**Hand-over after the visit: pneumatic angle seat valve for 1 inch clamp pipework**

The customer builds washing and dosing skids for food and pharmaceutical plants. They need a two-port on/off valve worked by compressed air. Planned volume: 6,000 a year.

**Line**
- Clamp ends 50.5 mm, on tube with a 22.2 mm bore. The gap is fixed at 114.3 ± 0.5 mm, and the valve hangs by these ends.
- Water, water-alcohol mixes and steam, -5 to 160 °C. Liquid to 8 bar, steam to 5 bar. The shell must be PN16.
- Kv at least 9 m³/h.

**Working**
- Loss of air must shut it, and it must then hold 8 bar from under the seat.
- Some stations feed it from above the seat. There it must open against 8 bar.
- Site air is 5 to 8 bar, through G1/8 fittings.
- It cycles every few minutes. Nobody will retighten stem seals. A stem leak must show outside and must not get into the air system.

**Room and handling**
- No higher than 180 mm above the pipe axis, no longer than 210 mm along the pipe, no more than 50 mm to either side, without air fittings, wherever the air connections point.
- At most 1.5 kg.
- Hoses arrive from any side, so the air connections must turn to any direction after installation, by hand, with at most 6 Nm, and stay there.
- Operators must see from 2 m whether it is open, without power.
- The inside must come out for inspection with the body left in the line.

**Surroundings**
- Ambient to 50 °C, outside wiped down. The inside is flushed with the valve open and steamed at up to 134 °C. It is not for aseptic filling.

---

**What the air and the springs must do**

Loss of air must shut the valve, so springs close it and air opens it. Both forces start at the seat. I take a 20 mm seat with a sealing cone out to 21.2 mm. At worst the pressure acts on all of 21.2 mm, or 353 mm², so 8 bar from below pushes with 282 N. I allow 130 N for friction of packing and piston seal, an estimate still to be tested. The springs must therefore give at least 412 N when shut.

A seat as wide as the line, 22.2 mm with the same land, would need 344 + 130 = 474 N. The 20 mm seat leaves more in hand. Through a 19 mm port, 1 bar drives 14.4 m³/h of water at a loss coefficient of 1, so Kv 9 allows a coefficient of 2.6. A slanted seat with a nearly straight path should stay below that.

Feed from above is the opening case. The pressure holds the plug down over the seat area less the 9.45 mm stem: 0.8 × (353 − 70) = 226 N. A 40 mm piston gives 593 N at 5 bar, but even the weakest permissible springs need 412 + 226 + 130 = 768 N. A 50 mm piston gives 947 N. A 63 mm piston would work too, but it moves the air port face from 44 to about 50.5 mm from the stem, outside the 50 mm limit. I choose 50 mm.

With that piston I can afford springs of 505 N shut. Two nested springs, 118 mm free and 56 mm long when shut, give 8.15 N/mm together, hence 8.15 × 62 = 505 N. After 14 mm of lift they give 620 N. One spring of 4.2 mm wire with the same rate and outside diameter would reach about 840 MPa before curvature correction; the pair stays at about 750 MPa. They are wound in opposite hands so that their coils can't mesh.

**How far to lean the stem**

Packing, piston and springs in line put the cover's top 188 mm up the stem, on a head 70 mm across. At 60° to the pipe the cap would stand 186 mm above the axis, over the limit. At 30° the valve would be 215 mm long. At 45° it is 158 mm high and 187 mm long, so 45° it is.

**The wetted end**

The body is a 316 stainless investment casting. At 6,000 a year this pays for the wax tool, and milling the Y from solid would turn most of the bar into chips. The neck is 3.5 mm thick round the 28 mm chamber. The clamp ferrules are turned from bar, which keeps casting pores out of the gasket faces, and laser welded on. A 0.5 mm register centres each one and melts into the seam. Bore and clamp face are finished after welding, and chamber, seat, gasket face and bonnet thread are cut in one clamping so that they share an axis.

The seat seal is carbon-filled PTFE, which stands steam and alcohol alike. The body's land is narrow on purpose: 505 N over a projected 38.8 mm² is 13 MPa, enough to bed the PTFE in. The ring is pressed into a recess in the plug, on a small bead, and held by a washer under a flared hollow rivet. The stem pushes the plug with its end and lifts it by a cross pin that is loose in the stem, so the plug can tilt and settle squarely.

The bonnet, also cast 316, screws in with M33 × 1.5. Its flange lands metal to metal, which presses the graphite gasket from 2 to 1.6 mm, no more. Unscrewing it takes out the whole actuator and leaves the body in the line.

**A stem seal that nobody tightens**

An O-ring is simple, but I don't trust rubber on a stem that cycles in steam and alcohol. A hand-tightened gland is ruled out by the brief. I use PTFE chevrons, five below a spring and three above. The spring presses with 260 N; 16 bar on the packing's annulus pushes with 210 N. At 23 N/mm that leaves 2 mm of settling. Two 2.5 mm leak holes open from the spring's space to the outside, so what passes the lower stack shows there, and the upper stack stands between it and the air side, which has its own O-ring on the stem. A PEEK wiper scrapes the stem below the packing.

**A head that turns and stays**

The cylinder's floor is caught between a shelf on the bonnet and a brass retainer screwed into it, with 0.3 mm of end play. The retainer is tight on the bonnet, not on the floor, so the head can turn through 360°. The springs pull the floor up against the retainer, and an O-ring under the foot adds friction. The shelf sits on a 20 mm tube with 2 mm walls, 42.5 mm above the body's rim, which keeps the plastic away from the hot body.

Cylinder and cover are injection moulded in PA6-GF30, the piston in PBT-GF30. The cylinder is at most 3.8 mm thick round its lower bore and 3.5 mm at the thinnest; 8 bar there gives 0.8 × 26 / 3.5 = 6 MPa. The floor bends and carries more, an estimated 20 MPa at 10 bar, so it has a 3.5 mm fillet inside. Drafts, even walls and an unscrewing core follow from the process. The G1/8 threads are stainless inserts moulded in. Steel washers spread the stem's force over the piston's hub. The piston's rim meets stops in the cover after 14 mm. A red indicator on the stem rises into a clear polycarbonate cap.

The stem is turned and ground centreless for the packing. Retainer, plug and sleeve nut are turned from bar, the PTFE and PEEK rings from tube. The lip seal is compression moulded. O-rings, gasket, washers, keys and spring pin are bought.

**Putting it together**

1. Press the seal into the plug, add the washer and flare the rivet. Pin the plug to the stem.
2. Load the bonnet with wiper, guide bush and packing. Set the foot O-ring and cylinder on it.
3. Push the greased stem through under a sleeve while the packing is slack, then screw in the retainer with its O-rings.
4. Fit lip seal, lower washer, O-ring, piston, upper washer, sleeve nut and indicator, holding the plug by its flats.
5. Add the springs, and screw on the cover in a fixture, then the cap. Mill two slots through the cylinder's wall into the cover's thread, and glue a key into each.
6. Lay the gasket in the welded body, lift the plug with air and screw the actuator in at 50 Nm.

**Check against the brief**

- Ends and gap: met, 50.5 mm clamp ends and 114.3 mm, with the faces finished after welding, which holds ± 0.5 mm easily.
- Room: met, 158 of 180 mm high, 187 of 210 mm long, and 44 of 50 mm to the side with the ports turned sideways.
- Mass: met, about 1.27 kg of the 1.5 kg allowed.
- Holding 8 bar from below: met on paper. Springs are accepted from 490 to 510 N, which leaves at least 360 N after friction, against 282 N. To be tested.
- Opening against 8 bar from above: met on paper. It takes 510 + 226 + 130 = 866 N, or 4.6 bar. Air at 5 bar gives 947 N, so the friction I guessed at 130 N may reach 211 N at most; above that the piston must grow. Full lift without line pressure takes about 4 bar. To be tested.
- G1/8 connections and air to 8 bar: threads met; cylinder strength to be tested.
- Kv 9: I estimate 10.5; to be tested.
- PN16: hoop stress in the chamber wall is 1.6 × 14 / 3.5 = 6.4 MPa; the shell is to be pressure tested.
- Media, -5 to 160 °C, flushing, 134 °C steaming, wiping down and 50 °C ambient: materials chosen for them; cleaning, seat creep and head temperature to be tested.
- Turning the head: 360° met. I estimate 4.4 Nm to start it, which is to be tested, as is whether it stays put.
- Stem seal: no retightening, and the leak path leads outside. Wear to be tested.
- Cycling every few minutes: the inner spring swings between about 610 and 750 MPa before curvature correction, and the cylinder is loaded afresh each time. Fatigue of both is still to be worked out, for a number of cycles that the customer must name.
- Indication: 14 mm of red movement; legibility at 2 m to be tested.
- Inspection with the body in the line: met, with a new gasket each time. The plug must first be lifted with air, or the springs still push with about 430 N at the bonnet's last turn.

Some weak spots stay open. The spring range is narrow: at 10 bar from below hardly any closing force is left, and at 4 bar of air hardly any lifting force, so each spring pair is load-tested. The 19 mm bore makes a 1.6 mm step to the tube, which can hold liquid. I have to ask the customer whether it may; if not, the bore must grow to 22.2 mm. The pinned and riveted plug has crevices and is replaced as one unit, which rules out aseptic work. And the springs still push with about 230 N at the cover's last turn, so the cover may only be opened in a fixture, with the actuator out of the body, and needs a warning label, which isn't in the model yet. A label alone won't stop someone unscrewing it: the cover is tightened to 20 Nm, and 300 N on a 300 mm strap wrench gives 90 Nm. So two steel keys, 6 × 6 × 18 mm, lie across its thread, half in the cover and half in the cylinder. At 90 Nm each takes 1475 N, about 49 MPa on the 12 × 2.5 mm of cover beside its straight flank, as the round ends carry little. PA6-GF30 should bear that, but the lock is to be tested at this torque, on warm and damp heads too. The keys are sunk and glued in, and may be milled out only in the fixture.

design.py (build123d, millimetres) builds the pieces and their assembly, and ends with product, the parts list, where each made piece names the folder of its shop programs. Its other words: bodies: what moves as one, the first standing still; joins: how the copies of a body hold; joints: a tree, each at 0 in the pose drawn; after: joints that move first; holds_by: the pair that keeps a setting, or hand, or load; flexible: thin and springy; stops: copies that meet at the end of a range; springs: their two ends; order: each copy with the way it comes from, and how far; show: about six seconds of the product at work; stands: false if it is held, hung or bolted down; mounted: what a wall, door or bench holds; slack: loose by nature, but captive; yearly: how many are made in a year; spec: the ratings, loads, sizes and flows of such a product; turn: leaves its place by turning.

FILE: design.py
"""Pneumatic angle seat valve: 1 inch clamp ends, DN20 seat, 50 mm piston, closed by springs."""
from math import cos, radians, sin, tan

from build123d import *


# Ferrules: tri-clamp 50.5
FACE_TO_FACE, FERRULE_L = 114.3, 11.15
FLANGE_D, FLANGE_EDGE, FLANGE_BACK = 50.5, 2.85, 20
GASKET_CIRCLE, GASKET_GROOVE_R = 43.5, 1.6
BORE_D, COLLAR_D, WELD_BEVEL = 19, 32.5, 0.3
REGISTER_D, REGISTER_H = 26, 0.5  # centres each ferrule on the body, and is low enough to melt in the seam

# Body. Its origin is where the stem's axis crosses the pipe's; heights run up the stem from there.
LEAN, CROSSING = 45, 28
BODY_ENDS = (FERRULE_L - FACE_TO_FACE / 2 - CROSSING, FACE_TO_FACE / 2 - FERRULE_L - CROSSING)
PIPE_D, COLLAR_L = 28.5, (10, 12)
KEEL_T, HOLLOW_AT, HOLLOW_DEPTH, HOLLOW_R, HOLLOW_TURN = 3, -14, 2.2, 70, 24  # the belly is drawn in under the seat, on both sides of a keel
NECK_D, NECK_TOP_D, NECK_STEP, NECK_TOP = 35, 38, 37.5, 54.5
SEAT_D, SEAT_TOP_D, SEAT, SEAT_MOUTH = 20, 21.2, 6.4, 1.9  # a 90 degree cone, kept narrow so that it shuts tight against pressure from below
BOWL_D, WEIR, CHAMBER_D = 19.2, 6, 28
CORED_D, REAMED_TO = 18, (-18, 0)  # the ports as cast, and how far they are reamed after welding
BONNET_THREAD, BONNET_PITCH, BONNET_THREAD_L, GASKET_DEPTH = 33, 1.5, 13.75, 16  # M33 x 1.5, tightened to 50 Nm
GASKET_BORE, GASKET_D, GASKET_T, GASKET_FREE = CHAMBER_D, BONNET_THREAD - BONNET_PITCH, 1.6, 2  # graphite, drawn as pressed into its closed room

# Bonnet, from the underside of its flange
BONNET_FLANGE_T, BONNET_AF, BONNET_HEX_TOP, TUBE_D = 2.5, 21, 10, 20
SHELF_D, SHELF_T, SHELF_TOP = 31, 2, 42.5
LEAK_D, LEAK_HOLES = 2.5, (18.8, 26.8)
BONNET_NOSE, BONNET_THREAD_END, SPIGOT_D = -17.5, -9.5, 21.8  # the thread ends 3 pitches short of the tap's tip
FLOOR_T, FLOOR_HOLE_D, HEAD_PLAY = 5, 22, 0.3  # the cylinder's floor turns between shelf and retainer
SPIGOT_TOP = SHELF_TOP + HEAD_PLAY + FLOOR_T
PACKING_D, PACKING_FLOOR, NOSE_HOLE_D = 16, -15, 12
RETAINER_THREAD, RETAINER_PITCH, RETAINER_THREAD_L, TUBE_THREAD_END = 18, 1, 7, 39.8  # M18 x 1, tightened on the spigot to 15 Nm

# Stem, plug and packing
STROKE = 14
GUIDE_D, STEM_D, STEM_TIP_D, STEM_TIP_L, STEM_THREAD_L = 9.5, 9.45, 6, 18, 12.5
PLUG_D, PLUG_H, SOCKET_D, SOCKET_DEPTH = 26, 12, 9.8, 9.5
PLUG_AF, PLUG_FLAT_H = 22, 6  # a spanner holds the stem here while the sleeve nut is turned
PIN_D, PIN_L, PIN_WALL, PIN_SLOT = 3, 24, 0.6, 0.36  # ISO 8752 spring pin as fitted
PIN_HEIGHT, PIN_HOLE_D = 8, 3.6  # loose in the stem: the pin only lifts, the stem's crown pushes
RECESS_D, PLUG_BOSS_D, RIVET_D, RIVET_BORE, RIVET_FLOOR, RIVET_HEAD_D, RIVET_HEAD_T = 24, 14, 10.4, 8, -3.5, 12.6, 0.8
SEAL_BORE, SEAL_D, SEAL_FOOT_D, SEAL_T = PLUG_BOSS_D - 0.1, RECESS_D + 0.1, 19.6, 4  # pressed in: hot it swells against the rim, cold it shrinks on the boss
SEAL_NIP, BEAD_BORE, BEAD_D, BEAD_H = 0.04, 19.8, 20.8, 0.3  # the seal is drawn free: the springs sink this bead into its back, right over the seat
SEAL_WASHER_BORE, SEAL_WASHER_D, SEAL_WASHER_T = 10.5, 18, 1.6  # ISO 7092 size 10
CHEVRON_T, VEE, VEE_ANGLE, CREST, CHEVRONS = 2, 1.5, 82, 0.3, (5, 3)
WIPER_T, BUSH_L, PRESSURE_RING_T, SUPPORT_RING_T = 1.5, 6.5, 2.8, 3.5
RETAINER_D, RETAINER_HEAD, RETAINER_AF, RETAINER_HEX = 28.5, 8, 15, 8.5  # out of the body, the piston sinks 11 mm until its washer lies on the hexagon

# Cylinder, from the underside of its foot
DRAFT = tan(radians(0.6))
FOOT_AF, FOOT_PAD, FOOT_D, FOOT_H = 36, 19, 35.5, 8
FOOT_FILLET, FLOOR_FILLET = 1.2, 3.5  # keep the floor near 20 MPa at 10 bar
LOWER_D, UPPER_D, CYLINDER_STEP, CYLINDER_H = 59, 68, 39, 84
PORTS, PORT_FACE, BOSS_D = (37, 57), 44, 18
PLATES, PLATE_SIZE, PLATE_RIM, PLATE_H = (24, 72.5), 7, 0.9, 0.4
PORT_THREAD, PORT_PITCH, PORT_MOUTH_D, INSERT_NOSE_D = 9.73, 0.907, 10.3, 11.4  # G1/8
INSERT_D, INSERT_L = 13, 12
BRAKE_SEAT_D, BRAKE_SEAT = 27.6, 1.3  # for the O-ring that holds the head where it is turned
WELL_D, WELL_TOP, LOWER_BORE, SEAL_STEP, UPPER_BORE = 28.7, 13, 51.4, 43, 58.9
# The cover is done up and undone only in a fixture that holds it down, with the actuator out of the body: the springs are still loaded at its last turn.
COVER_THREAD, COVER_PITCH, COVER_THREAD_L = 61, 1.5, 26  # tightened to 20 Nm
COVER_KEY, COVER_KEY_FLOOR, COVER_KEY_AT = (6, 6, 18), 27.5, 70  # two keys across the thread lock the cover against a strap wrench; sunk and glued in
AIR_WAY_D, AIR_WAY_DROP = 3, (0, 2.8)  # the upper one passes under the cover's thread
LIP_SEAL_H, LIP_SEAL_SHORT, LIP_SEAL_PLAY = 6, 1, 0.7

# Cover and cap
COVER_T, RIBS, RIB_W, RIB_D, RIB_TURN = 7, 21, 5.4, 70, -6.5
CEILING, COVER_BOSS_D, STOPS, STOP_D, STOP_W = 3, 26, 16, 44.7, 2.4
SKIRT_BORE, SKIRT_D, SKIRT_RIM, SKIRT_NECK_D, VENT_W, VENT_H = 50.4, 58.5, 3, 56, 3, 21  # the unbroken rim backs the lip seal
RIM_GROOVE = (55, 62, 3.5)  # cores the rim from above
CAP_D, CAP_H, CAP_BORE, CAP_TOP_T = 19.4, 21.5, 14.2, 2.5
CAP_THREAD, CAP_PITCH, CAP_THREAD_L, CAP_FLANGE_D = 18, 1.5, 10, 24  # M18 x 1.5
RING_ROOM, RING_DEPTH, RING_LEAD, THREAD_MOUTH = 2.4, 2.5, 0.6, 3.2  # counterbore for a 1.5 mm O-ring, its lead-in, and the plain mouth of the thread under it
RING_AT = (RING_DEPTH + RING_LEAD) / 2

# Piston and what it carries
PISTON_D, PISTON_BORE, PISTON_H, PISTON_FLOOR, PISTON_LIFT = 50, 44.7, 32, 5, 26
HUB_D, HUB_POCKET_D, HUB_POCKET, HUB_H, HUB_HOLE_D = 24, 19, 8, 12.5, 6.2
WASHER_D, WASHER_HOLE, WASHER_T = 18, 6.4, 1.6  # ISO 7093 M6
NUT_AF, NUT_L, NUT_THREAD_L, STUD_D, STUD_PITCH, STUD_L = 12.7, 18, 12, 6, 1, 14.6
INDICATOR_D, INDICATOR_L, INDICATOR_THREAD_L = 10.5, 34, 15

# Springs, with ground ends: wire, outside diameter, active coils, free length
OUTER_SPRING, INNER_SPRING = (3.7, 43.5, 6.5, 118), (3, 33, 8.75, 118)  # right and left hand; together 505 N shut and 620 N open
PACKING_SPRING = (2.4, 15.2, 6, 34)  # 260 N: the stack may settle 2 mm before it is down to the 210 N of 16 bar

# Heights up the stem
SEAL_AT = SEAT - (SEAT_TOP_D - SEAL_FOOT_D) / 2
PLUG_AT = SEAL_AT + SEAL_T
STEM_AT = PLUG_AT + PLUG_H - SOCKET_DEPTH
BONNET_AT = NECK_TOP
HEAD_AT = BONNET_AT + SHELF_TOP + HEAD_PLAY
RETAINER_AT = HEAD_AT + FLOOR_T
BUSH_AT = BONNET_AT + PACKING_FLOOR + WIPER_T
LOWER_STACK_AT = BUSH_AT + BUSH_L
UPPER_STACK_AT = RETAINER_AT - RETAINER_THREAD_L - SUPPORT_RING_T
PACKING_SPRING_AT = LOWER_STACK_AT + CHEVRONS[0] * CHEVRON_T + PRESSURE_RING_T
PACKING_SPRING_L = UPPER_STACK_AT - CHEVRONS[1] * CHEVRON_T - PRESSURE_RING_T - PACKING_SPRING_AT
PISTON_AT = HEAD_AT + PISTON_LIFT
SHOULDER_AT = PISTON_AT + HUB_POCKET - WASHER_T
NUT_AT = PISTON_AT + HUB_H + WASHER_T
COVER_AT = HEAD_AT + CYLINDER_H
CAP_AT = COVER_AT + COVER_T
SPRING_AT = PISTON_AT + PISTON_FLOOR
SPRING_L = COVER_AT + CEILING - SPRING_AT
STEM_L = SHOULDER_AT - STEM_AT
SKIRT_L = CYLINDER_H - SEAL_STEP - LIP_SEAL_H - LIP_SEAL_PLAY
STOP_L = COVER_AT + CEILING - (PISTON_AT + PISTON_H + STROKE)

NECK = Plane(origin=(0, 0, 0), x_dir=(cos(radians(LEAN)), 0, sin(radians(LEAN))), z_dir=(-sin(radians(LEAN)), 0, cos(radians(LEAN))))
ON_BASE = (Align.CENTER, Align.CENTER, Align.MIN)


def outline(points):
    """Half section of a round piece from corners (diameter, height) or (diameter, height, corner radius)."""
    with BuildSketch(Plane.XZ) as half:
        Polygon(*[(d / 2, z) for d, z, *_ in points], align=None)
        for d, z, radius in (p for p in points if len(p) == 3):
            fillet(half.vertices().sort_by_distance((d / 2, z, 0))[0], radius)
    return half.sketch


def turned(points):
    with BuildPart() as piece:
        revolve(outline(points), Axis.Z)
    return piece.part


def ring(bore, outside, height):
    return turned([(bore, 0), (outside, 0), (outside, height), (bore, height)])


def body_blank(stock=0):
    """The solid Y of pipe and neck, with stock on its three ends."""
    left, right = BODY_ENDS
    inner_left, inner_right = left + COLLAR_L[0], right - COLLAR_L[1]
    pipe = [(0, left - stock), (COLLAR_D, left - stock), (COLLAR_D, inner_left, 1), (PIPE_D, inner_left + 2, 1),
            (PIPE_D, inner_right - 2), (COLLAR_D, inner_right), (COLLAR_D, right + stock), (0, right + stock)]
    neck = [(0, -2.5), (26, -2.5), (NECK_D, 4.5, 5), (NECK_D, NECK_STEP - 3, 2), (NECK_TOP_D, NECK_STEP, 2), (NECK_TOP_D, NECK_TOP + stock), (0, NECK_TOP + stock)]
    with BuildPart() as blank:
        add(Rot(0, 90, 0) * turned(pipe))
        add(NECK.location * turned(neck))
        fillet(blank.edges().filter_by(GeomType.BSPLINE).filter_by_position(Axis.X, left, -5), 1.2)  # the crotch
        for side in (-1, 1):
            with BuildPart(mode=Mode.SUBTRACT):
                with Locations(Rot(side * HOLLOW_TURN, 0, 0) * Pos(HOLLOW_AT, 0, HOLLOW_DEPTH - PIPE_D / 2 - HOLLOW_R)):
                    Cylinder(HOLLOW_R, PIPE_D, rotation=(90, 0, 0))
                split(bisect_by=Plane((0, side * KEEL_T / 2, 0), z_dir=(0, side, 0)))
    return blank.part


BOWL = [(0, -BOWL_D / 2), (BOWL_D, -BOWL_D / 2, BOWL_D / 2 - 0.5)]  # under the seat
SEAT_CONE = [(BOWL_D, SEAT - SEAT_MOUTH), (SEAT_D, SEAT - SEAT_MOUTH), (SEAT_D, SEAT - (SEAT_TOP_D - SEAT_D) / 2), (SEAT_TOP_D, SEAT)]


def port_way(side, length=80):
    """The cored ports: 2 (side 1) runs in under the seat, 1 (side -1) ends on the slanting weir beside it."""
    with BuildPart() as way:
        with BuildSketch(Plane.YZ):
            Circle(CORED_D / 2)
        extrude(amount=side * length)
        if side < 0:
            split(bisect_by=NECK.offset(WEIR), keep=Keep.TOP)
            with Locations(NECK):
                Cylinder(CHAMBER_D / 2 - 1, length, align=ON_BASE, mode=Mode.SUBTRACT)
    return way.part


def make_body():
    gasket_face, thread_end = NECK_TOP - GASKET_DEPTH, NECK_TOP - BONNET_THREAD_L
    neck_room = [*BOWL, *SEAT_CONE, (CHAMBER_D, SEAT), (CHAMBER_D, gasket_face), (GASKET_D, gasket_face), (GASKET_D, thread_end), (BONNET_THREAD, thread_end), (BONNET_THREAD, NECK_TOP), (0, NECK_TOP)]
    with BuildPart() as body:
        add(body_blank())
        ends = body.faces().filter_by(Axis.X).sort_by(Axis.X)
        chamfer([ends[0].outer_wire().edge(), ends[-1].outer_wire().edge()], WELD_BEVEL)
        add([NECK.location * turned(neck_room), port_way(1), port_way(-1)], mode=Mode.SUBTRACT)
        for side, end, reamed_to in zip((-1, 1), BODY_ENDS, REAMED_TO):
            depth = abs(end - reamed_to)
            with Locations(Plane((end, 0, 0), z_dir=(side, 0, 0))):
                CounterBoreHole(BORE_D / 2, REGISTER_D / 2, REGISTER_H, depth)
                Hole(BORE_D / 2 - 0.25, depth + 0.6)
    return body.part


FERRULE_BACK = [(FLANGE_D, -FLANGE_EDGE, 0.5), (COLLAR_D, -FLANGE_EDGE - (FLANGE_D - COLLAR_D) / 2 * tan(radians(FLANGE_BACK)), 0.8),
                (COLLAR_D, WELD_BEVEL - FERRULE_L), (COLLAR_D - 2 * WELD_BEVEL, -FERRULE_L), (REGISTER_D - 0.1, -FERRULE_L), (REGISTER_D - 0.1, -FERRULE_L - REGISTER_H)]


def make_ferrule():
    with BuildPart() as ferrule:
        revolve(outline([(BORE_D, 0), (FLANGE_D, 0), *FERRULE_BACK, (BORE_D, -FERRULE_L - REGISTER_H)]), Axis.Z)
        Torus(GASKET_CIRCLE / 2, GASKET_GROOVE_R, mode=Mode.SUBTRACT)
    return ferrule.part


PILOT_D, GASKET_FACE = GASKET_D - 0.2, GASKET_T - GASKET_DEPTH
BONNET_LOWER = [(CHAMBER_D - 1.2, BONNET_NOSE), (CHAMBER_D - 0.2, BONNET_NOSE + 0.5), (CHAMBER_D - 0.2, GASKET_FACE), (PILOT_D, GASKET_FACE),
                (PILOT_D, BONNET_THREAD_END), (BONNET_THREAD, BONNET_THREAD_END + 0.85)]
BONNET_RELIEF = (BONNET_THREAD - 2.2, 2.5)
BONNET_TUBE = [(TUBE_D, BONNET_FLANGE_T), (TUBE_D, SHELF_TOP - SHELF_T, 2), (SHELF_D, SHELF_TOP - SHELF_T, 1)]
BONNET_TOP = [(SPIGOT_D - 1, SPIGOT_TOP), (SPIGOT_D, SPIGOT_TOP - 0.5), (SPIGOT_D, SHELF_TOP), (SHELF_D, SHELF_TOP)]
RETAINER_MINOR = RETAINER_THREAD - RETAINER_PITCH
PACKING_MOUTH = [(RETAINER_MINOR, TUBE_THREAD_END - 1.2), (PACKING_D, TUBE_THREAD_END - 2.4)]
# The leak holes open into an undercut, so that the chevrons' lips pass no cut edge
LEAK_RELIEF = [(PACKING_D, LEAK_HOLES[1] + 2.4), (PACKING_D + 0.5, LEAK_HOLES[1] + 1.4), (PACKING_D + 0.5, LEAK_HOLES[0] - 1.4), (PACKING_D, LEAK_HOLES[0] - 2.4)]


def bonnet_blank(points):
    """The bonnet's solid outside, with its spanner flats."""
    with BuildPart() as blank:
        revolve(outline(points), Axis.Z)
        with BuildSketch(Plane.XY.offset(BONNET_FLANGE_T)) as hexagon:
            RegularPolygon(BONNET_AF / 2, 6, major_radius=False, rotation=30)
            fillet(hexagon.vertices(), 1.5)
        extrude(amount=BONNET_HEX_TOP - BONNET_FLANGE_T)
        flange, crown = (blank.faces().filter_by(Plane.XY).filter_by_position(Axis.Z, z - 0.1, z + 0.1)[0] for z in (BONNET_FLANGE_T, BONNET_HEX_TOP))
        fillet(flange.inner_wires()[0].edges(), 0.6)
        fillet(crown.outer_wire().edges(), 0.4)
    return blank.part


def make_bonnet():
    relief_d, relief_w = BONNET_RELIEF
    outside = [*BONNET_LOWER, (BONNET_THREAD, -relief_w), (relief_d, -relief_w), (relief_d, 0), (NECK_TOP_D, 0), (NECK_TOP_D, BONNET_FLANGE_T, 1), *BONNET_TUBE, *BONNET_TOP[::-1]]
    inside = [(RETAINER_THREAD, SPIGOT_TOP), (RETAINER_THREAD, TUBE_THREAD_END), (RETAINER_MINOR, TUBE_THREAD_END), *PACKING_MOUTH, *LEAK_RELIEF,
              (PACKING_D, PACKING_FLOOR + 0.6), (PACKING_D - 0.5, PACKING_FLOOR + 0.6), (PACKING_D - 0.5, PACKING_FLOOR), (NOSE_HOLE_D, PACKING_FLOOR), (NOSE_HOLE_D, BONNET_NOSE)]
    with BuildPart() as bonnet:
        add(bonnet_blank([(0, BONNET_NOSE), *outside, (0, SPIGOT_TOP)]))
        revolve(outline([(0, SPIGOT_TOP), *inside, (0, BONNET_NOSE)]), Axis.Z, mode=Mode.SUBTRACT)
        with BuildSketch(Plane.YZ), Locations(*[(0, z) for z in LEAK_HOLES]):
            Circle(LEAK_D / 2)
        extrude(amount=TUBE_D, mode=Mode.SUBTRACT)
    return bonnet.part


def make_body_gasket():
    return ring(GASKET_BORE, GASKET_D, GASKET_T)


STEM_FOOT = [(0, 0), (3, 0), (STEM_D - 1, 0.4), (STEM_D, 0.9)]
STEM_TIP = [(STEM_TIP_D - 1.4, STEM_L + STEM_TIP_L), (STEM_TIP_D, STEM_L + STEM_TIP_L - 0.7), (STEM_TIP_D, STEM_L), (STEM_D - 0.8, STEM_L), (STEM_D, STEM_L - 1.5)]
STEM_PIN = PLUG_AT + PIN_HEIGHT - STEM_AT


def make_stem():
    with BuildPart() as stem:
        revolve(outline([*STEM_FOOT, *STEM_TIP[::-1], (0, STEM_L + STEM_TIP_L)]), Axis.Z)
        with Locations(Plane.XZ.shift_origin((0, 0, STEM_PIN))):
            Hole(PIN_HOLE_D / 2)
    return stem.part


PLUG_BOSS_L, PLUG_RIM = SEAL_T - SEAL_NIP, SEAL_T - (SEAL_D - SEAL_FOOT_D) / 2
RIVET_L = PLUG_BOSS_L + SEAL_WASHER_T
PLUG_TOP = [(PLUG_D - 2, PLUG_H), (PLUG_D, PLUG_H - 1)]
PLUG_BOSS = [(RIVET_D, -PLUG_BOSS_L), (PLUG_BOSS_D - 0.6, -PLUG_BOSS_L), (PLUG_BOSS_D, 0.6 - PLUG_BOSS_L)]  # takes the riveting force through the washer


def make_plug(tail=None):
    """tail: how far the hollow rivet stands out past the seal washer before it is flared over it."""
    head = [(RIVET_BORE, -RIVET_L - tail), (RIVET_D, -RIVET_L - tail)] if tail else \
        [(RIVET_BORE, -RIVET_L - RIVET_HEAD_T, 0.6), (RIVET_HEAD_D, -RIVET_L - RIVET_HEAD_T, 0.4), (RIVET_HEAD_D, -RIVET_L), (RIVET_D, -RIVET_L)]
    bead = [(BEAD_BORE, 0), (BEAD_BORE, -BEAD_H), (BEAD_D, -BEAD_H), (BEAD_D, 0)]
    floor = PLUG_H - SOCKET_DEPTH
    with BuildPart() as plug:
        revolve(outline([(0, RIVET_FLOOR), (RIVET_BORE, RIVET_FLOOR), *head, *PLUG_BOSS, (PLUG_BOSS_D, 0), *bead, (RECESS_D, 0), (RECESS_D, -PLUG_RIM), (PLUG_D, -PLUG_RIM),
                         *PLUG_TOP[::-1], (SOCKET_D, PLUG_H), (SOCKET_D, floor), (0, floor)]), Axis.Z)
        with BuildSketch(Plane.XY.offset(PLUG_H)):
            Circle(PLUG_D)
            Rectangle(PLUG_AF, 2 * PLUG_D, mode=Mode.SUBTRACT)
        extrude(amount=-PLUG_FLAT_H, mode=Mode.SUBTRACT)
        with Locations(Plane.XZ.shift_origin((0, 0, PIN_HEIGHT))):
            Hole(PIN_D / 2)
    return plug.part


SEAL_FACE = [(SEAL_FOOT_D, 0), (SEAL_D, SEAL_T - PLUG_RIM)]  # the plug's rim encloses all that lies above this cone
SEAL_LEAD = [(SEAL_D, SEAL_T - 0.3), (SEAL_D - 0.6, SEAL_T)]


def make_seat_seal():
    return turned([(SEAL_BORE, 0), *SEAL_FACE, *SEAL_LEAD, (SEAL_BORE, SEAL_T)])


def make_seal_washer():
    return ring(SEAL_WASHER_BORE, SEAL_WASHER_D, SEAL_WASHER_T)


# The packing rings nest: each 90 degree ridge meets the narrower groove of the next ring at its mouth, and wedges the lips apart.
VEE_D, VEE_W = (GUIDE_D + PACKING_D) / 2, VEE * tan(radians(VEE_ANGLE / 2))
GROOVE = [(VEE_D - 2 * VEE_W, 0), (VEE_D, VEE), (VEE_D + 2 * VEE_W, 0)]


def ridge(z, bore, outside):
    """A ridge that carries the next ring's face at the height z."""
    return [(d, z + VEE_W - abs(d - VEE_D) / 2) for d in (outside, VEE_D + 2 * CREST, VEE_D - 2 * CREST, bore)]


RING_BORE, RING_D = STEM_D + 0.15, PACKING_D - 0.1  # room to swell in steam
HEEL_BORE, HEEL_D, LIP_L = STEM_D + 0.25, PACKING_D - 0.2, 0.8  # the heel stands clear of stem and bore, so that only the lips rub
CHEVRON_BORE, CHEVRON_D = STEM_D - 0.3, PACKING_D + 0.3  # drawn free: the lips press on both
CHEVRON_BACK = [(CHEVRON_D, 0), (HEEL_D, LIP_L), *ridge(CHEVRON_T, HEEL_BORE, HEEL_D), (HEEL_BORE, LIP_L), (CHEVRON_BORE, 0)]
BUSH_FOOT = [(PACKING_D - 2, 0), (RING_D, 1)]
WIPER_TIP = BONNET_NOSE - PACKING_FLOOR
WIPER_OUTSIDE = [(STEM_D + 1, WIPER_TIP), (NOSE_HOLE_D - 0.6, 0), (PACKING_D - 0.7, 0), (PACKING_D - 0.7, WIPER_T)]
WIPER_BORE = [(STEM_D - 0.04, WIPER_TIP), (STEM_D - 0.04, WIPER_TIP + 0.4), (STEM_D + 0.4, 0), (STEM_D + 0.4, WIPER_T)]


def make_chevron():
    return turned([*GROOVE, *CHEVRON_BACK])


def make_pressure_ring():
    return turned([(RING_BORE, 0), *GROOVE, (RING_D, 0), (RING_D, PRESSURE_RING_T), (RING_BORE, PRESSURE_RING_T)])


def make_support_ring():
    return turned([(RING_BORE, 0), (RING_D, 0), *ridge(SUPPORT_RING_T, RING_BORE, RING_D)])


def make_guide_bush():
    return turned([(RING_BORE, 0), *BUSH_FOOT, *ridge(BUSH_L, RING_BORE, RING_D)])


def make_wiper():
    """Its lip, drawn free, scrapes the stem at the bonnet's nose; the guide bush holds its flange down"""
    return turned([*WIPER_OUTSIDE, *WIPER_BORE[::-1]])


# O-ring grooves of the retainer: root diameter, lower side, width
OUTER_GROOVE, STEM_GROOVE = (WELL_D - 3.2, 2.2, 2.7), (STEM_D + 3.4, 5.5, 2.6)
RETAINER_RELIEF = (RETAINER_THREAD - 1.5, 2)
RETAINER_TOP = RETAINER_HEAD + RETAINER_HEX
RETAINER_SHANK = [(RETAINER_THREAD - 1.4, -RETAINER_THREAD_L), (RETAINER_THREAD, 0.7 - RETAINER_THREAD_L), (RETAINER_THREAD, 0), (RETAINER_D - 0.6, 0), (RETAINER_D, 0.3)]


def make_retainer():
    with BuildPart() as retainer:
        revolve(outline([(GUIDE_D, -RETAINER_THREAD_L), *RETAINER_SHANK, (RETAINER_D, RETAINER_HEAD), (GUIDE_D, RETAINER_HEAD)]), Axis.Z)
        with BuildSketch(Plane.XY.offset(RETAINER_HEAD)):
            RegularPolygon(RETAINER_AF / 2, 6, major_radius=False)
            Circle(GUIDE_D / 2, mode=Mode.SUBTRACT)
        extrude(amount=RETAINER_HEX)
        for d, side, (root, z, width) in ((RETAINER_D, 1, OUTER_GROOVE), (GUIDE_D, -1, STEM_GROOVE), (RETAINER_THREAD, 1, (RETAINER_RELIEF[0], -RETAINER_RELIEF[1], RETAINER_RELIEF[1]))):
            revolve(outline([(root, z), (d + side, z), (d + side, z + width), (root, z + width)]), Axis.Z, mode=Mode.SUBTRACT)
    return retainer.part


INSERT_GROOVE = (INSERT_NOSE_D, 4, 2)  # keys it in the boss
INSERT_OUTSIDE = [(INSERT_NOSE_D, INSERT_L), (INSERT_NOSE_D, INSERT_L - 1.5), (INSERT_D, INSERT_L - 1.5), (INSERT_D, 0)]
PORT_PLANES = [Plane(origin=(PORT_FACE - INSERT_L, 0, z), x_dir=(0, 0, -1), z_dir=(1, 0, 0)) for z in PORTS]


def make_port_insert():
    root, z, width = INSERT_GROOVE
    return turned([(PORT_THREAD, INSERT_L - (PORT_MOUTH_D - PORT_THREAD) / 2), (PORT_MOUTH_D, INSERT_L), *INSERT_OUTSIDE[:-1], (INSERT_D, z + width), (root, z + width), (root, z), (INSERT_D, z), (INSERT_D, 0), (PORT_THREAD, 0)])


KEY_PLANES = [Plane(origin=(0, side * COVER_KEY_FLOOR, COVER_KEY_AT), x_dir=(0, 0, 1), z_dir=(0, side, 0)) for side in (-1, 1)]


def make_cover_key(extra=0):
    """extra: how much taller the slot's cutter is than the key, so that the slot opens outward."""
    width, height, length = COVER_KEY
    with BuildPart() as key:
        with BuildSketch():
            SlotOverall(length, width)
        extrude(amount=height + extra)
    return key.part


def drafted(d, length):
    return d + 2 * DRAFT * length


def ring_seat(d, mouth, way=-1):
    """Section of the counterbore for an O-ring round the diameter d, from its floor out over the lead-in."""
    return [(d + RING_ROOM, mouth + way * RING_DEPTH), (d + RING_ROOM, mouth + way * RING_LEAD), (d + RING_ROOM + 0.7, mouth)]


def sealed_mouth(d, top):
    """Section of a threaded hole's mouth, from the thread up through its O-ring seat."""
    return [(d, top - THREAD_MOUTH), (d + 0.3, top - THREAD_MOUTH), (d + 0.3, top - RING_DEPTH), *ring_seat(d, top)]


CYLINDER_THREAD_AT = CYLINDER_H - COVER_THREAD_L - COVER_PITCH
CYLINDER_ROOM = [(0, FLOOR_T), (WELL_D, FLOOR_T), (drafted(WELL_D, WELL_TOP - FLOOR_T), WELL_TOP, 1.5),
                 (LOWER_BORE, WELL_TOP + 1, FLOOR_FILLET), (drafted(LOWER_BORE, SEAL_STEP - WELL_TOP), SEAL_STEP), (UPPER_BORE, SEAL_STEP, 0.6),
                 (drafted(UPPER_BORE, CYLINDER_THREAD_AT - SEAL_STEP), CYLINDER_THREAD_AT), (COVER_THREAD, CYLINDER_THREAD_AT), *sealed_mouth(COVER_THREAD, CYLINDER_H), (0, CYLINDER_H)]


def make_cylinder():
    shell = [(0, FOOT_H), (FOOT_D - 2, FOOT_H), (LOWER_D, FOOT_H + 2, 2), (LOWER_D, CYLINDER_STEP - 0.2, 0.8), (UPPER_D, CYLINDER_STEP + 0.2, 2), (UPPER_D, CYLINDER_H), (0, CYLINDER_H)]
    with BuildPart() as cylinder:
        revolve(outline(shell), Axis.Z)
        with BuildSketch():
            Circle(FOOT_D / 2)
            RectangleRounded(FOOT_AF, FOOT_PAD, 0.5)
            RectangleRounded(FOOT_PAD, FOOT_AF, 0.5)
        extrude(amount=FOOT_H + 2, taper=-1)
        fillet(cylinder.edges(Select.NEW), FOOT_FILLET)
        with BuildSketch(Plane.YZ.offset(PORT_FACE)), Locations(*[(0, z) for z in PORTS]):
            Circle(BOSS_D / 2)
        extrude(amount=LOWER_BORE / 2 - 2 - PORT_FACE, taper=-1)
        for z, d in zip(PLATES, (LOWER_D, UPPER_D)):  # frames of the port markings
            with BuildSketch(Plane.YZ.offset(d / 2 + PLATE_H)), Locations((0, z)):
                Rectangle(PLATE_SIZE, PLATE_SIZE)
                Rectangle(PLATE_SIZE - 2 * PLATE_RIM, PLATE_SIZE - 2 * PLATE_RIM, mode=Mode.SUBTRACT)
            extrude(amount=-1)
        revolve(outline(CYLINDER_ROOM), Axis.Z, mode=Mode.SUBTRACT)
        Cylinder(BRAKE_SEAT_D / 2, BRAKE_SEAT, align=ON_BASE, mode=Mode.SUBTRACT)
        Cylinder(FLOOR_HOLE_D / 2, FLOOR_T, align=ON_BASE, mode=Mode.SUBTRACT)
        for plane, drop in zip(PORT_PLANES, AIR_WAY_DROP):
            add(plane.location * make_port_insert(), mode=Mode.SUBTRACT)
            with Locations(plane):
                Cylinder(PORT_MOUTH_D / 2 + 0.2, INSERT_L, align=ON_BASE, mode=Mode.SUBTRACT)
            with Locations(plane * Pos(drop, 0)):
                Cylinder(AIR_WAY_D / 2, 2 * INSERT_L, mode=Mode.SUBTRACT)
        add(PORT_PLANES[0].location * turned([(0, 0), (8.6, 0), (8.3, -3.5), (0, -3.5)]), mode=Mode.SUBTRACT)  # cores the lower boss
        add([plane.location * make_cover_key(2) for plane in KEY_PLANES], mode=Mode.SUBTRACT)  # milled with the cover on
    return cylinder.part


def make_lip_seal():
    """U-cup with its lips toward the pilot air, drawn free: they press on piston and cylinder."""
    return turned([(PISTON_D - 1.2, LIP_SEAL_SHORT), (PISTON_D + 1.1, LIP_SEAL_SHORT), (PISTON_D + 3.2, 3.6, 0.5), (UPPER_BORE - 3.4, 3.6, 0.5), (UPPER_BORE - 1.4, 0), (UPPER_BORE + 0.9, 0),
                   (UPPER_BORE - 0.3, LIP_SEAL_H), (SKIRT_BORE, LIP_SEAL_H)])


PISTON_EDGE = 1.5  # the mould parts here: the skirt has no seam, and is widest where the lip lies when the valve is open
HUB_POCKET_ROOM = [*ring_seat(STEM_TIP_D, HUB_POCKET, 1), (HUB_POCKET_D, HUB_POCKET, 0.4), (drafted(HUB_POCKET_D, HUB_POCKET), 0, 2)]


def make_piston():
    return turned([(HUB_HOLE_D, HUB_H), (HUB_HOLE_D, HUB_POCKET + RING_DEPTH), *HUB_POCKET_ROOM, (PISTON_D - PISTON_EDGE, 0, 1), (PISTON_D, PISTON_EDGE),
                   (drafted(PISTON_D, PISTON_EDGE - PISTON_H), PISTON_H), (drafted(PISTON_BORE, PISTON_H - PISTON_FLOOR), PISTON_H), (PISTON_BORE, PISTON_FLOOR, 0.5),
                   (drafted(HUB_D, HUB_H - PISTON_FLOOR), PISTON_FLOOR, 1.4), (HUB_D, HUB_H, 1.5)])


NUT_STUD = [(STUD_D - 1.4, NUT_L + STUD_L), (STUD_D, NUT_L + STUD_L - 0.7), (STUD_D, NUT_L)]
NUT_RELIEF = (STUD_D - 1.5, 2)
NUT_TAP_DRILL, NUT_DRILLED = STEM_TIP_D - 1, NUT_THREAD_L + 2


def make_sleeve_nut():
    relief_d, relief_w = NUT_RELIEF
    with BuildPart() as nut:
        with BuildSketch():
            RegularPolygon(NUT_AF / 2, 6, major_radius=False)
        extrude(amount=NUT_L)
        revolve(outline([(0, NUT_L + STUD_L), *NUT_STUD[:2], (STUD_D, NUT_L + relief_w), (relief_d, NUT_L + relief_w), (relief_d, NUT_L), (0, NUT_L)]), Axis.Z)
        revolve(outline([(0, 0), (STEM_TIP_D, 0), (STEM_TIP_D, NUT_THREAD_L), (NUT_TAP_DRILL, NUT_THREAD_L), (NUT_TAP_DRILL, NUT_DRILLED), (0, NUT_DRILLED + 0.9)]), Axis.Z, mode=Mode.SUBTRACT)
    return nut.part


INDICATOR_ROOM = [(STUD_D, 0), (STUD_D, INDICATOR_THREAD_L), (STUD_D - STUD_PITCH, INDICATOR_THREAD_L), (drafted(STUD_D - STUD_PITCH, STUD_L - INDICATOR_L), INDICATOR_L - 2, 1), (0, INDICATOR_L - 2)]


def make_indicator():
    return turned([*INDICATOR_ROOM, (0, INDICATOR_L), (INDICATOR_D - 1.5, INDICATOR_L, 1.5), (INDICATOR_D, 0)])


COVER_BOSS_END = COVER_T - CAP_THREAD_L - 1


def make_cover():
    rim_top = SKIRT_RIM - SKIRT_L
    with BuildPart() as cover:
        revolve(outline([(CAP_THREAD, COVER_BOSS_END), (COVER_BOSS_D - 1, COVER_BOSS_END), (COVER_BOSS_D, CEILING, 0.4), (drafted(SKIRT_BORE, -SKIRT_L - CEILING), CEILING, 1.5), (SKIRT_BORE, -SKIRT_L),
                         (SKIRT_D, -SKIRT_L), (SKIRT_D, rim_top - 0.5), (SKIRT_NECK_D, rim_top), (SKIRT_NECK_D, -COVER_THREAD_L - 1.5), (COVER_THREAD, -COVER_THREAD_L), (COVER_THREAD, 0),
                         (UPPER_D, 0), (drafted(UPPER_D, -COVER_T), COVER_T), *sealed_mouth(CAP_THREAD, COVER_T)[::-1]]), Axis.Z)
        inner, outer, floor = RIM_GROOVE
        revolve(outline([(inner, COVER_T), (inner + 0.6, floor, 1), (outer - 0.6, floor, 1), (outer, COVER_T)]), Axis.Z, mode=Mode.SUBTRACT)
        with BuildSketch(), PolarLocations(RIB_D / 2 - 1, RIBS):  # grip ribs
            RectangleRounded(2, RIB_W, 0.6)
        extrude(amount=COVER_T, taper=1)
        with BuildSketch(Plane.XY.offset(CEILING - STOP_L)), PolarLocations(STOP_D / 2 + 2, STOPS, 180 / STOPS):  # the piston's stops
            Rectangle(4, STOP_W)
        extrude(amount=STOP_L, taper=-0.6)
        for side in (-1, 1):  # the spring chamber breathes through two windows above the rim
            with BuildSketch(Plane((side * STOP_D / 2, 0, rim_top + 0.5 + VENT_H / 2), x_dir=(0, 1, 0), z_dir=(side, 0, 0))):
                RectangleRounded(VENT_W, VENT_H, 1)
            extrude(amount=10, taper=-1, mode=Mode.SUBTRACT)
        add([Rot(0, 0, -RIB_TURN) * Pos(0, 0, -CYLINDER_H) * plane.location * make_cover_key(2) for plane in KEY_PLANES], mode=Mode.SUBTRACT)  # milled through the cylinder's wall
    return cover.part


CAP_ROOM = [(CAP_BORE, -CAP_THREAD_L), (drafted(CAP_BORE, -CAP_H - CAP_THREAD_L), CAP_H - CAP_TOP_T, 0.8), (0, CAP_H - CAP_TOP_T)]


def make_cap():
    return turned([*CAP_ROOM, (0, CAP_H), (drafted(CAP_D, -CAP_H), CAP_H, 2), (CAP_D, 1.8, 0.8), (CAP_FLANGE_D, 1.8, 0.8), (CAP_FLANGE_D, 0), (CAP_THREAD, 0), (CAP_THREAD, -CAP_THREAD_L)])


def make_spring(spring, length):
    wire, outside, _, _ = spring
    return ring(outside - 2 * wire, outside, length)


def make_outer_spring():
    return make_spring(OUTER_SPRING, SPRING_L)


def make_inner_spring():
    return make_spring(INNER_SPRING, SPRING_L)


def make_packing_spring():
    return make_spring(PACKING_SPRING, PACKING_SPRING_L)


def make_o_ring(bore, cord):
    return Torus((bore + cord) / 2, cord / 2)


def make_piston_washer():
    return ring(WASHER_HOLE, WASHER_D, WASHER_T)


def make_pin():
    with BuildPart() as pin:
        with Locations((0, 0, -PIN_L / 2)):
            Cylinder(PIN_D / 2, PIN_L)
            chamfer(pin.edges().filter_by(GeomType.CIRCLE), PIN_WALL, PIN_WALL / 2)
            Cylinder(PIN_D / 2 - PIN_WALL, PIN_L, mode=Mode.SUBTRACT)
        with Locations((0, -PIN_D / 2, -PIN_L / 2)):
            Box(PIN_SLOT, PIN_D, PIN_L, mode=Mode.SUBTRACT)
    return pin.part


AXIS_Z = FLANGE_D / 2
BODY = Location((CROSSING, 0, AXIS_Z))
UP = tuple(NECK.z_dir)
DOWN = tuple(-NECK.z_dir)


def up(height, flipped=False):
    """The place at a height up the stem."""
    return BODY * NECK.location * Pos(0, 0, height) * Rot(180 * flipped, 0, 0)


def spot(height, x=0, y=0):
    return list((up(height) * Pos(x, y, 0)).position)

if __name__ == "__main__":
    ferrule, chevron, pressure_ring, insert, washer, key = make_ferrule(), make_chevron(), make_pressure_ring(), make_port_insert(), make_piston_washer(), make_cover_key()
    stacks = [up(LOWER_STACK_AT + k * CHEVRON_T) for k in range(CHEVRONS[0])] + [up(UPPER_STACK_AT - k * CHEVRON_T, True) for k in range(CHEVRONS[1])]
    assembly = Compound(children=[
        BODY * make_body(),  # Body-1
        *[Location((side * FACE_TO_FACE / 2, 0, AXIS_Z), (0, side * 90, 0)) * ferrule for side in (-1, 1)],  # Ferrule
        up(NECK_TOP - GASKET_DEPTH) * make_body_gasket(),  # Body gasket-1
        up(BONNET_AT) * make_bonnet(),  # Bonnet-1
        up(BUSH_AT - WIPER_T) * make_wiper(),  # Wiper-1
        up(BUSH_AT) * make_guide_bush(),  # Guide bush-1
        *[place * chevron for place in stacks],  # Chevron
        up(PACKING_SPRING_AT - PRESSURE_RING_T) * pressure_ring,  # Pressure ring-1
        up(PACKING_SPRING_AT) * make_packing_spring(),  # Packing spring-1
        up(PACKING_SPRING_AT + PACKING_SPRING_L + PRESSURE_RING_T, True) * pressure_ring,  # Pressure ring-2
        up(UPPER_STACK_AT + SUPPORT_RING_T, True) * make_support_ring(),  # Support ring-1
        up(RETAINER_AT) * make_retainer(),  # Retainer-1
        up(RETAINER_AT + OUTER_GROOVE[1] + OUTER_GROOVE[2] / 2) * make_o_ring(25, 2),  # Retainer O-ring-1
        up(RETAINER_AT + STEM_GROOVE[1] + STEM_GROOVE[2] / 2) * make_o_ring(9, 2),  # Stem O-ring-1
        up(STEM_AT) * make_stem(),  # Stem-1
        up(PLUG_AT) * make_plug(),  # Plug-1
        up(PLUG_AT + PIN_HEIGHT) * Location((0, -PIN_L / 2, 0), (90, 0, 0)) * make_pin(),  # Plug pin-1
        up(SEAL_AT) * make_seat_seal(),  # Seat seal-1
        up(PLUG_AT - RIVET_L) * make_seal_washer(),  # Seal washer-1
        up(HEAD_AT + (BRAKE_SEAT - HEAD_PLAY) / 2) * make_o_ring(23, 2),  # Foot O-ring-1
        up(HEAD_AT) * make_cylinder(),  # Cylinder-1
        *[up(HEAD_AT) * plane.location * insert for plane in PORT_PLANES],  # Port insert
        up(HEAD_AT + SEAL_STEP + LIP_SEAL_PLAY) * make_lip_seal(),  # Lip seal-1
        *[up(height) * washer for height in (SHOULDER_AT, NUT_AT - WASHER_T)],  # Piston washer
        up(PISTON_AT + HUB_POCKET + RING_AT) * make_o_ring(6, 1.5),  # Piston O-ring-1
        up(PISTON_AT) * make_piston(),  # Piston-1
        up(NUT_AT) * make_sleeve_nut(),  # Sleeve nut-1
        up(NUT_AT + NUT_L) * make_indicator(),  # Indicator-1
        up(SPRING_AT) * make_outer_spring(),  # Outer spring-1
        up(SPRING_AT) * make_inner_spring(),  # Inner spring-1
        up(COVER_AT - RING_AT) * make_o_ring(61, 1.5),  # Cover O-ring-1
        up(COVER_AT) * Rot(0, 0, RIB_TURN) * make_cover(),  # Cover-1
        *[up(HEAD_AT) * plane.location * key for plane in KEY_PLANES],  # Cover key
        up(CAP_AT - RING_AT) * make_o_ring(18, 1.5),  # Cap O-ring-1
        up(CAP_AT) * make_cap(),  # Cap-1
    ])


def thread(male, d, pitch, start, end, plane=Plane.XY):
    return {"male": male, "d": d, "pitch": pitch, "from": list(plane.from_local_coords((0, 0, start))), "to": list(plane.from_local_coords((0, 0, end)))}


def made(folder, material, finish, *threads, **more):
    return {"folder": folder, "material": material, "finish": finish, **({"threads": list(threads)} if threads else {}), **more}


def o_ring(size, rubber):
    return {"bought": f"ORING {size}", "material": f"rubber {rubber}", "finish": "black rubber"}


def put(copy, way=UP, travel=30):
    return {"put": [copy], "from": list(way), "travel": travel}


STAINLESS = ("stainless steel 316", "stainless steel")
BLACK = ("PA6-GF30", "#1c1d22 plastic")
PTFE = ("PTFE", "dark grey plastic")  # with 25% carbon, against creep in steam
PORT_WAY = tuple(NECK.x_dir)

product = {
    "name": "Pneumatic angle seat valve",
    "yearly": 6000,
    "pieces": {
        "Body": made("body", *STAINLESS, thread(False, BONNET_THREAD, BONNET_PITCH, NECK_TOP, NECK_TOP - BONNET_THREAD_L, NECK)),
        "Ferrule": made("ferrule", *STAINLESS),
        "Bonnet": made("bonnet", *STAINLESS, thread(True, BONNET_THREAD, BONNET_PITCH, BONNET_THREAD_END, -BONNET_RELIEF[1]),
                       thread(False, RETAINER_THREAD, RETAINER_PITCH, SPIGOT_TOP, TUBE_THREAD_END)),
        "Wiper": made("wiper", "PEEK", "beige plastic", flexible=True),
        "Guide bush": made("guide_bush", *PTFE),
        "Chevron": made("chevron", *PTFE, flexible=True),
        "Pressure ring": made("pressure_ring", "PEEK", "beige plastic"),
        "Support ring": made("support_ring", *PTFE),
        "Packing spring": made("packing_spring", "stainless steel 304", "stainless steel"),
        "Retainer": made("retainer", "brass C360", "brass", thread(True, RETAINER_THREAD, RETAINER_PITCH, -RETAINER_THREAD_L, -RETAINER_RELIEF[1])),
        "Stem": made("stem", *STAINLESS, thread(True, STEM_TIP_D, 1, STEM_L + STEM_TIP_L, STEM_L + STEM_TIP_L - STEM_THREAD_L)),
        "Plug": made("plug", *STAINLESS, set=True),
        "Seat seal": made("seat_seal", *PTFE),
        "Cylinder": made("cylinder", *BLACK, thread(False, COVER_THREAD, COVER_PITCH, CYLINDER_H - THREAD_MOUTH, CYLINDER_THREAD_AT)),
        "Port insert": made("port_insert", "stainless steel 303", "stainless steel", thread(False, PORT_THREAD, PORT_PITCH, INSERT_L, 0)),
        "Lip seal": made("lip_seal", "rubber NBR", "black rubber"),
        "Piston": made("piston", "PBT-GF30", "grey plastic"),
        "Sleeve nut": made("sleeve_nut", "brass C360", "brass", thread(False, STEM_TIP_D, 1, 0, NUT_THREAD_L), thread(True, STUD_D, STUD_PITCH, NUT_L + STUD_L, NUT_L + NUT_RELIEF[1])),
        "Indicator": made("indicator", "PA6", "#c0281e plastic", thread(False, STUD_D, STUD_PITCH, 0, INDICATOR_THREAD_L)),
        "Outer spring": made("outer_spring", "spring steel", "zinc flake steel"),
        "Inner spring": made("inner_spring", "spring steel", "zinc flake steel"),
        "Cover": made("cover", *BLACK, thread(True, COVER_THREAD, COVER_PITCH, -COVER_THREAD_L, -RING_DEPTH),
                      thread(False, CAP_THREAD, CAP_PITCH, COVER_T - THREAD_MOUTH, COVER_BOSS_END)),
        "Cap": made("cap", "PC", "clear", thread(True, CAP_THREAD, CAP_PITCH, -CAP_THREAD_L, -RING_DEPTH)),
        "Body gasket": {"bought": f"die-formed graphite sealing ring {GASKET_BORE} x {GASKET_D} x {GASKET_FREE}", "material": "graphite", "finish": "graphite", "grams": 0.5},
        "Seal washer": {"bought": "small washer ISO7092 M10, 18 x 1.6, stainless A4", "material": "stainless steel 316", "finish": "stainless steel", "grams": 2.1},
        "Plug pin": {"bought": f"slotted spring pin ISO 8752 {PIN_D} x {PIN_L}, heavy duty, stainless A4", "material": "stainless steel 316", "finish": "stainless steel", "grams": 0.8, "flexible": True},
        "Cover key": {"bought": "parallel key DIN 6885 A 6 x 6 x 18, stainless A4", "material": "stainless steel 316", "finish": "stainless steel", "grams": 4.7},
        "Piston washer": {"bought": "large washer ISO7093 M6, 18 x 1.6, stainless A2", "material": "stainless steel 304", "finish": "stainless steel", "grams": 2.8},
        "Retainer O-ring": o_ring("25x2", "FKM"),
        "Foot O-ring": o_ring("23x2", "FKM"),  # fitted dry
        "Stem O-ring": o_ring("9x2", "FKM"),
        "Piston O-ring": o_ring("6x1.5", "NBR"),
        "Cover O-ring": o_ring("61x1.5", "NBR"),
        "Cap O-ring": o_ring("18x1.5", "NBR"),
    },
    "bodies": {
        "valve": ["Body-1"],
        "head": ["Cylinder-1", "Port insert-1", "Port insert-2", "Lip seal-1", "Cover-1", "Cover O-ring-1", "Cover key-1", "Cover key-2", "Cap-1", "Cap O-ring-1"],
        "plug": ["Plug-1", "Plug pin-1", "Seat seal-1", "Seal washer-1"],
        "stem": ["Stem-1", "Piston-1", "Piston washer-1", "Piston washer-2", "Piston O-ring-1", "Sleeve nut-1", "Indicator-1"],
    },
    "joins": [["Ferrule-1", "Body-1", "weld"], ["Ferrule-2", "Body-1", "weld"],  # laser welded right through; root bead, bore and clamp face are machined afterwards
              ["Cylinder-1", "Port insert-1", "overmould"], ["Cylinder-1", "Port insert-2", "overmould"],
              *[[f"Cover key-{k}", piece, "glue"] for k in (1, 2) for piece in ("Cylinder-1", "Cover-1")],  # epoxy, which also seals the slots
              ["Plug pin-1", "Plug-1", "press"], ["Seat seal-1", "Plug-1", "press"], ["Plug-1", "Seal washer-1", "stake"],
              ["Sleeve nut-1", "Stem-1", "glue"], ["Indicator-1", "Sleeve nut-1", "glue"]],  # screwed on with thread locker
    "joints": [
        {"name": "lift", "type": "slide", "on": "valve", "moves": "stem", "at": spot(HEAD_AT), "axis": list(UP), "range": [0, STROKE]},  # the stem is also free to turn
        {"name": "rock", "type": "ball", "on": "stem", "moves": "plug", "at": spot(STEM_AT), "axis": list(UP), "slack": True, "after": {"lift": STROKE},
         "range": {"tilt": [-1, 1], "lean": [-1, 1], "turn": [-3, 3]}},  # the plug rocks as soon as it is off the seat, and settles squarely on it
        {"name": "swivel", "type": "hinge", "on": "valve", "moves": "head", "at": spot(HEAD_AT), "axis": list(UP), "holds_by": ["Foot O-ring-1", "Cylinder-1"]},
    ],
    "stops": [{"joint": "lift", "at": 0, "between": ["Seat seal-1", "Body-1"]}, {"joint": "lift", "at": STROKE, "between": ["Piston-1", "Cover-1"]}],
    "springs": [*[{"copy": copy, "from": ["stem", spot(SPRING_AT)], "to": ["head", spot(SPRING_AT + SPRING_L)]} for copy in ("Outer spring-1", "Inner spring-1")],
                {"copy": "Packing spring-1", "from": ["valve", spot(PACKING_SPRING_AT)], "to": ["valve", spot(PACKING_SPRING_AT + PACKING_SPRING_L)]}],
    "order": [
        put("Body-1"), put("Ferrule-1", (-1, 0, 0)), put("Ferrule-2", (1, 0, 0)), put("Body gasket-1"),
        {"group": "plug", "steps": [put("Plug-1"), put("Seat seal-1", DOWN), put("Seal washer-1", DOWN), put("Stem-1"), put("Plug pin-1", (0, -1, 0))]},
        {"group": "retainer", "steps": [put("Retainer-1"), put("Retainer O-ring-1"), put("Stem O-ring-1")]},
        {"group": "cylinder", "steps": [put("Port insert-1", PORT_WAY), put("Port insert-2", PORT_WAY), put("Cylinder-1")]},  # moulded round its inserts
        {"group": "cover", "steps": [put("Cover-1"), put("Cover O-ring-1", DOWN, 40)]},
        {"group": "cap", "steps": [put("Cap-1"), put("Cap O-ring-1", DOWN)]},
        {"group": "actuator", "steps": [
            put("Bonnet-1"),
            *[put(copy, UP, 70) for copy in ("Wiper-1", "Guide bush-1", *(f"Chevron-{k}" for k in range(1, 6)), "Pressure ring-1", "Packing spring-1", "Pressure ring-2",
                                             "Chevron-8", "Chevron-7", "Chevron-6", "Support ring-1", "Foot O-ring-1", "@cylinder")],
            put("@plug", DOWN, 130), put("@retainer", UP, 100),  # the stem goes in, under a sleeve, before the retainer loads the packing
            *[put(copy, UP, 80) for copy in ("Lip seal-1", "Piston washer-1", "Piston O-ring-1", "Piston-1", "Piston washer-2", "Sleeve nut-1", "Indicator-1",
                                             "Inner spring-1", "Outer spring-1", "@cover", "@cap")],
            put("Cover key-1", (0, -1, 0)), put("Cover key-2", (0, 1, 0))]},
        put("@actuator", UP, 70),  # screwed in with the plug lifted by air
    ],
    "show": [{"move": {"lift": STROKE}, "seconds": 1}, {"move": {"lift": 0}, "seconds": 1}, {"move": {"swivel": -90}, "seconds": 1},
             {"move": {"lift": STROKE}, "seconds": 1}, {"move": {"lift": 0}, "seconds": 1}, {"move": {"swivel": 0}, "seconds": 1}],
    "stands": False,
    "mounted": ["Ferrule-1", "Ferrule-2"],
    "spec": {
        "size": [187, 70, 183], "grams": 1270, "bar": 16, "range_c": [-10, 180],  # of the medium; the air round the head stays under 60 C
        "mates": [["Ferrule-1", "tri-clamp 50.5"], ["Ferrule-2", "tri-clamp 50.5"], ["Port insert-1", "G1/8"], ["Port insert-2", "G1/8"]],
        "wetted": ["Body-1", "Ferrule-1", "Ferrule-2", "Plug-1", "Plug pin-1", "Seat seal-1", "Seal washer-1", "Stem-1", "Bonnet-1", "Body gasket-1", "Wiper-1", "Guide bush-1", "Chevron-1"],
        "meets": ["water", "ethanol", "steam"],
        "flows": [{"of": "water", "bar": 10, "in": [FACE_TO_FACE / 2 - 3, 0, AXIS_Z], "out": [3 - FACE_TO_FACE / 2, 0, AXIS_Z], "open": {"lift": STROKE}, "shut": {"lift": 0}, "bore": 12}],  # 12 clear under the lifted plug; it shuts against 10 bar from below, and the shell is PN16
        "work": [{"drive": "lift", "by": "fluid", "out": "lift", "travel": STROKE, "rated": 755}],  # 4 bar on the piston
        "loads": [{"in": "Body-1", "bar": 16}, {"in": "Cylinder-1", "bar": 10}],
        "acts": [
            {"act": "lift it into the line for clamping", "mate": "tri-clamp 50.5", "grip": "Body-1", "at": [0, -PIPE_D / 2, AXIS_Z], "hold": "Ferrule-1", "by": ["its weight"],
             "curve": [[0, 12], [10, 12]], "source": "worked"},
            {"act": "turn the head to aim its ports", "joint": "swivel", "from": 0, "to": -360, "grip": "Cylinder-1", "at": spot(HEAD_AT + PLATES[0]), "hold": "Body-1",
             "by": [["Foot O-ring-1", "Cylinder-1"], ["Retainer-1", "Cylinder-1"], ["Retainer O-ring-1", "Cylinder-1"], ["Seat seal-1", "Body-1"], ["Chevron-1", "Stem-1"], "Outer spring-1", "Inner spring-1"],
             "curve": [[0, 0], [-3, 4400], [-10, 3600], [-360, 3600]], "source": "worked"},
            {"act": "screw in the air fitting", "mate": "G1/8 push-in fitting", "grip": "Port insert-1", "at": spot(HEAD_AT + PORTS[0], PORT_FACE), "hold": "Cylinder-1",
             "by": ["the fitting's sealing ring"], "curve": [[0, 20], [1900, 50], [2000, 1500]], "source": "worked"},
        ],
    },
}
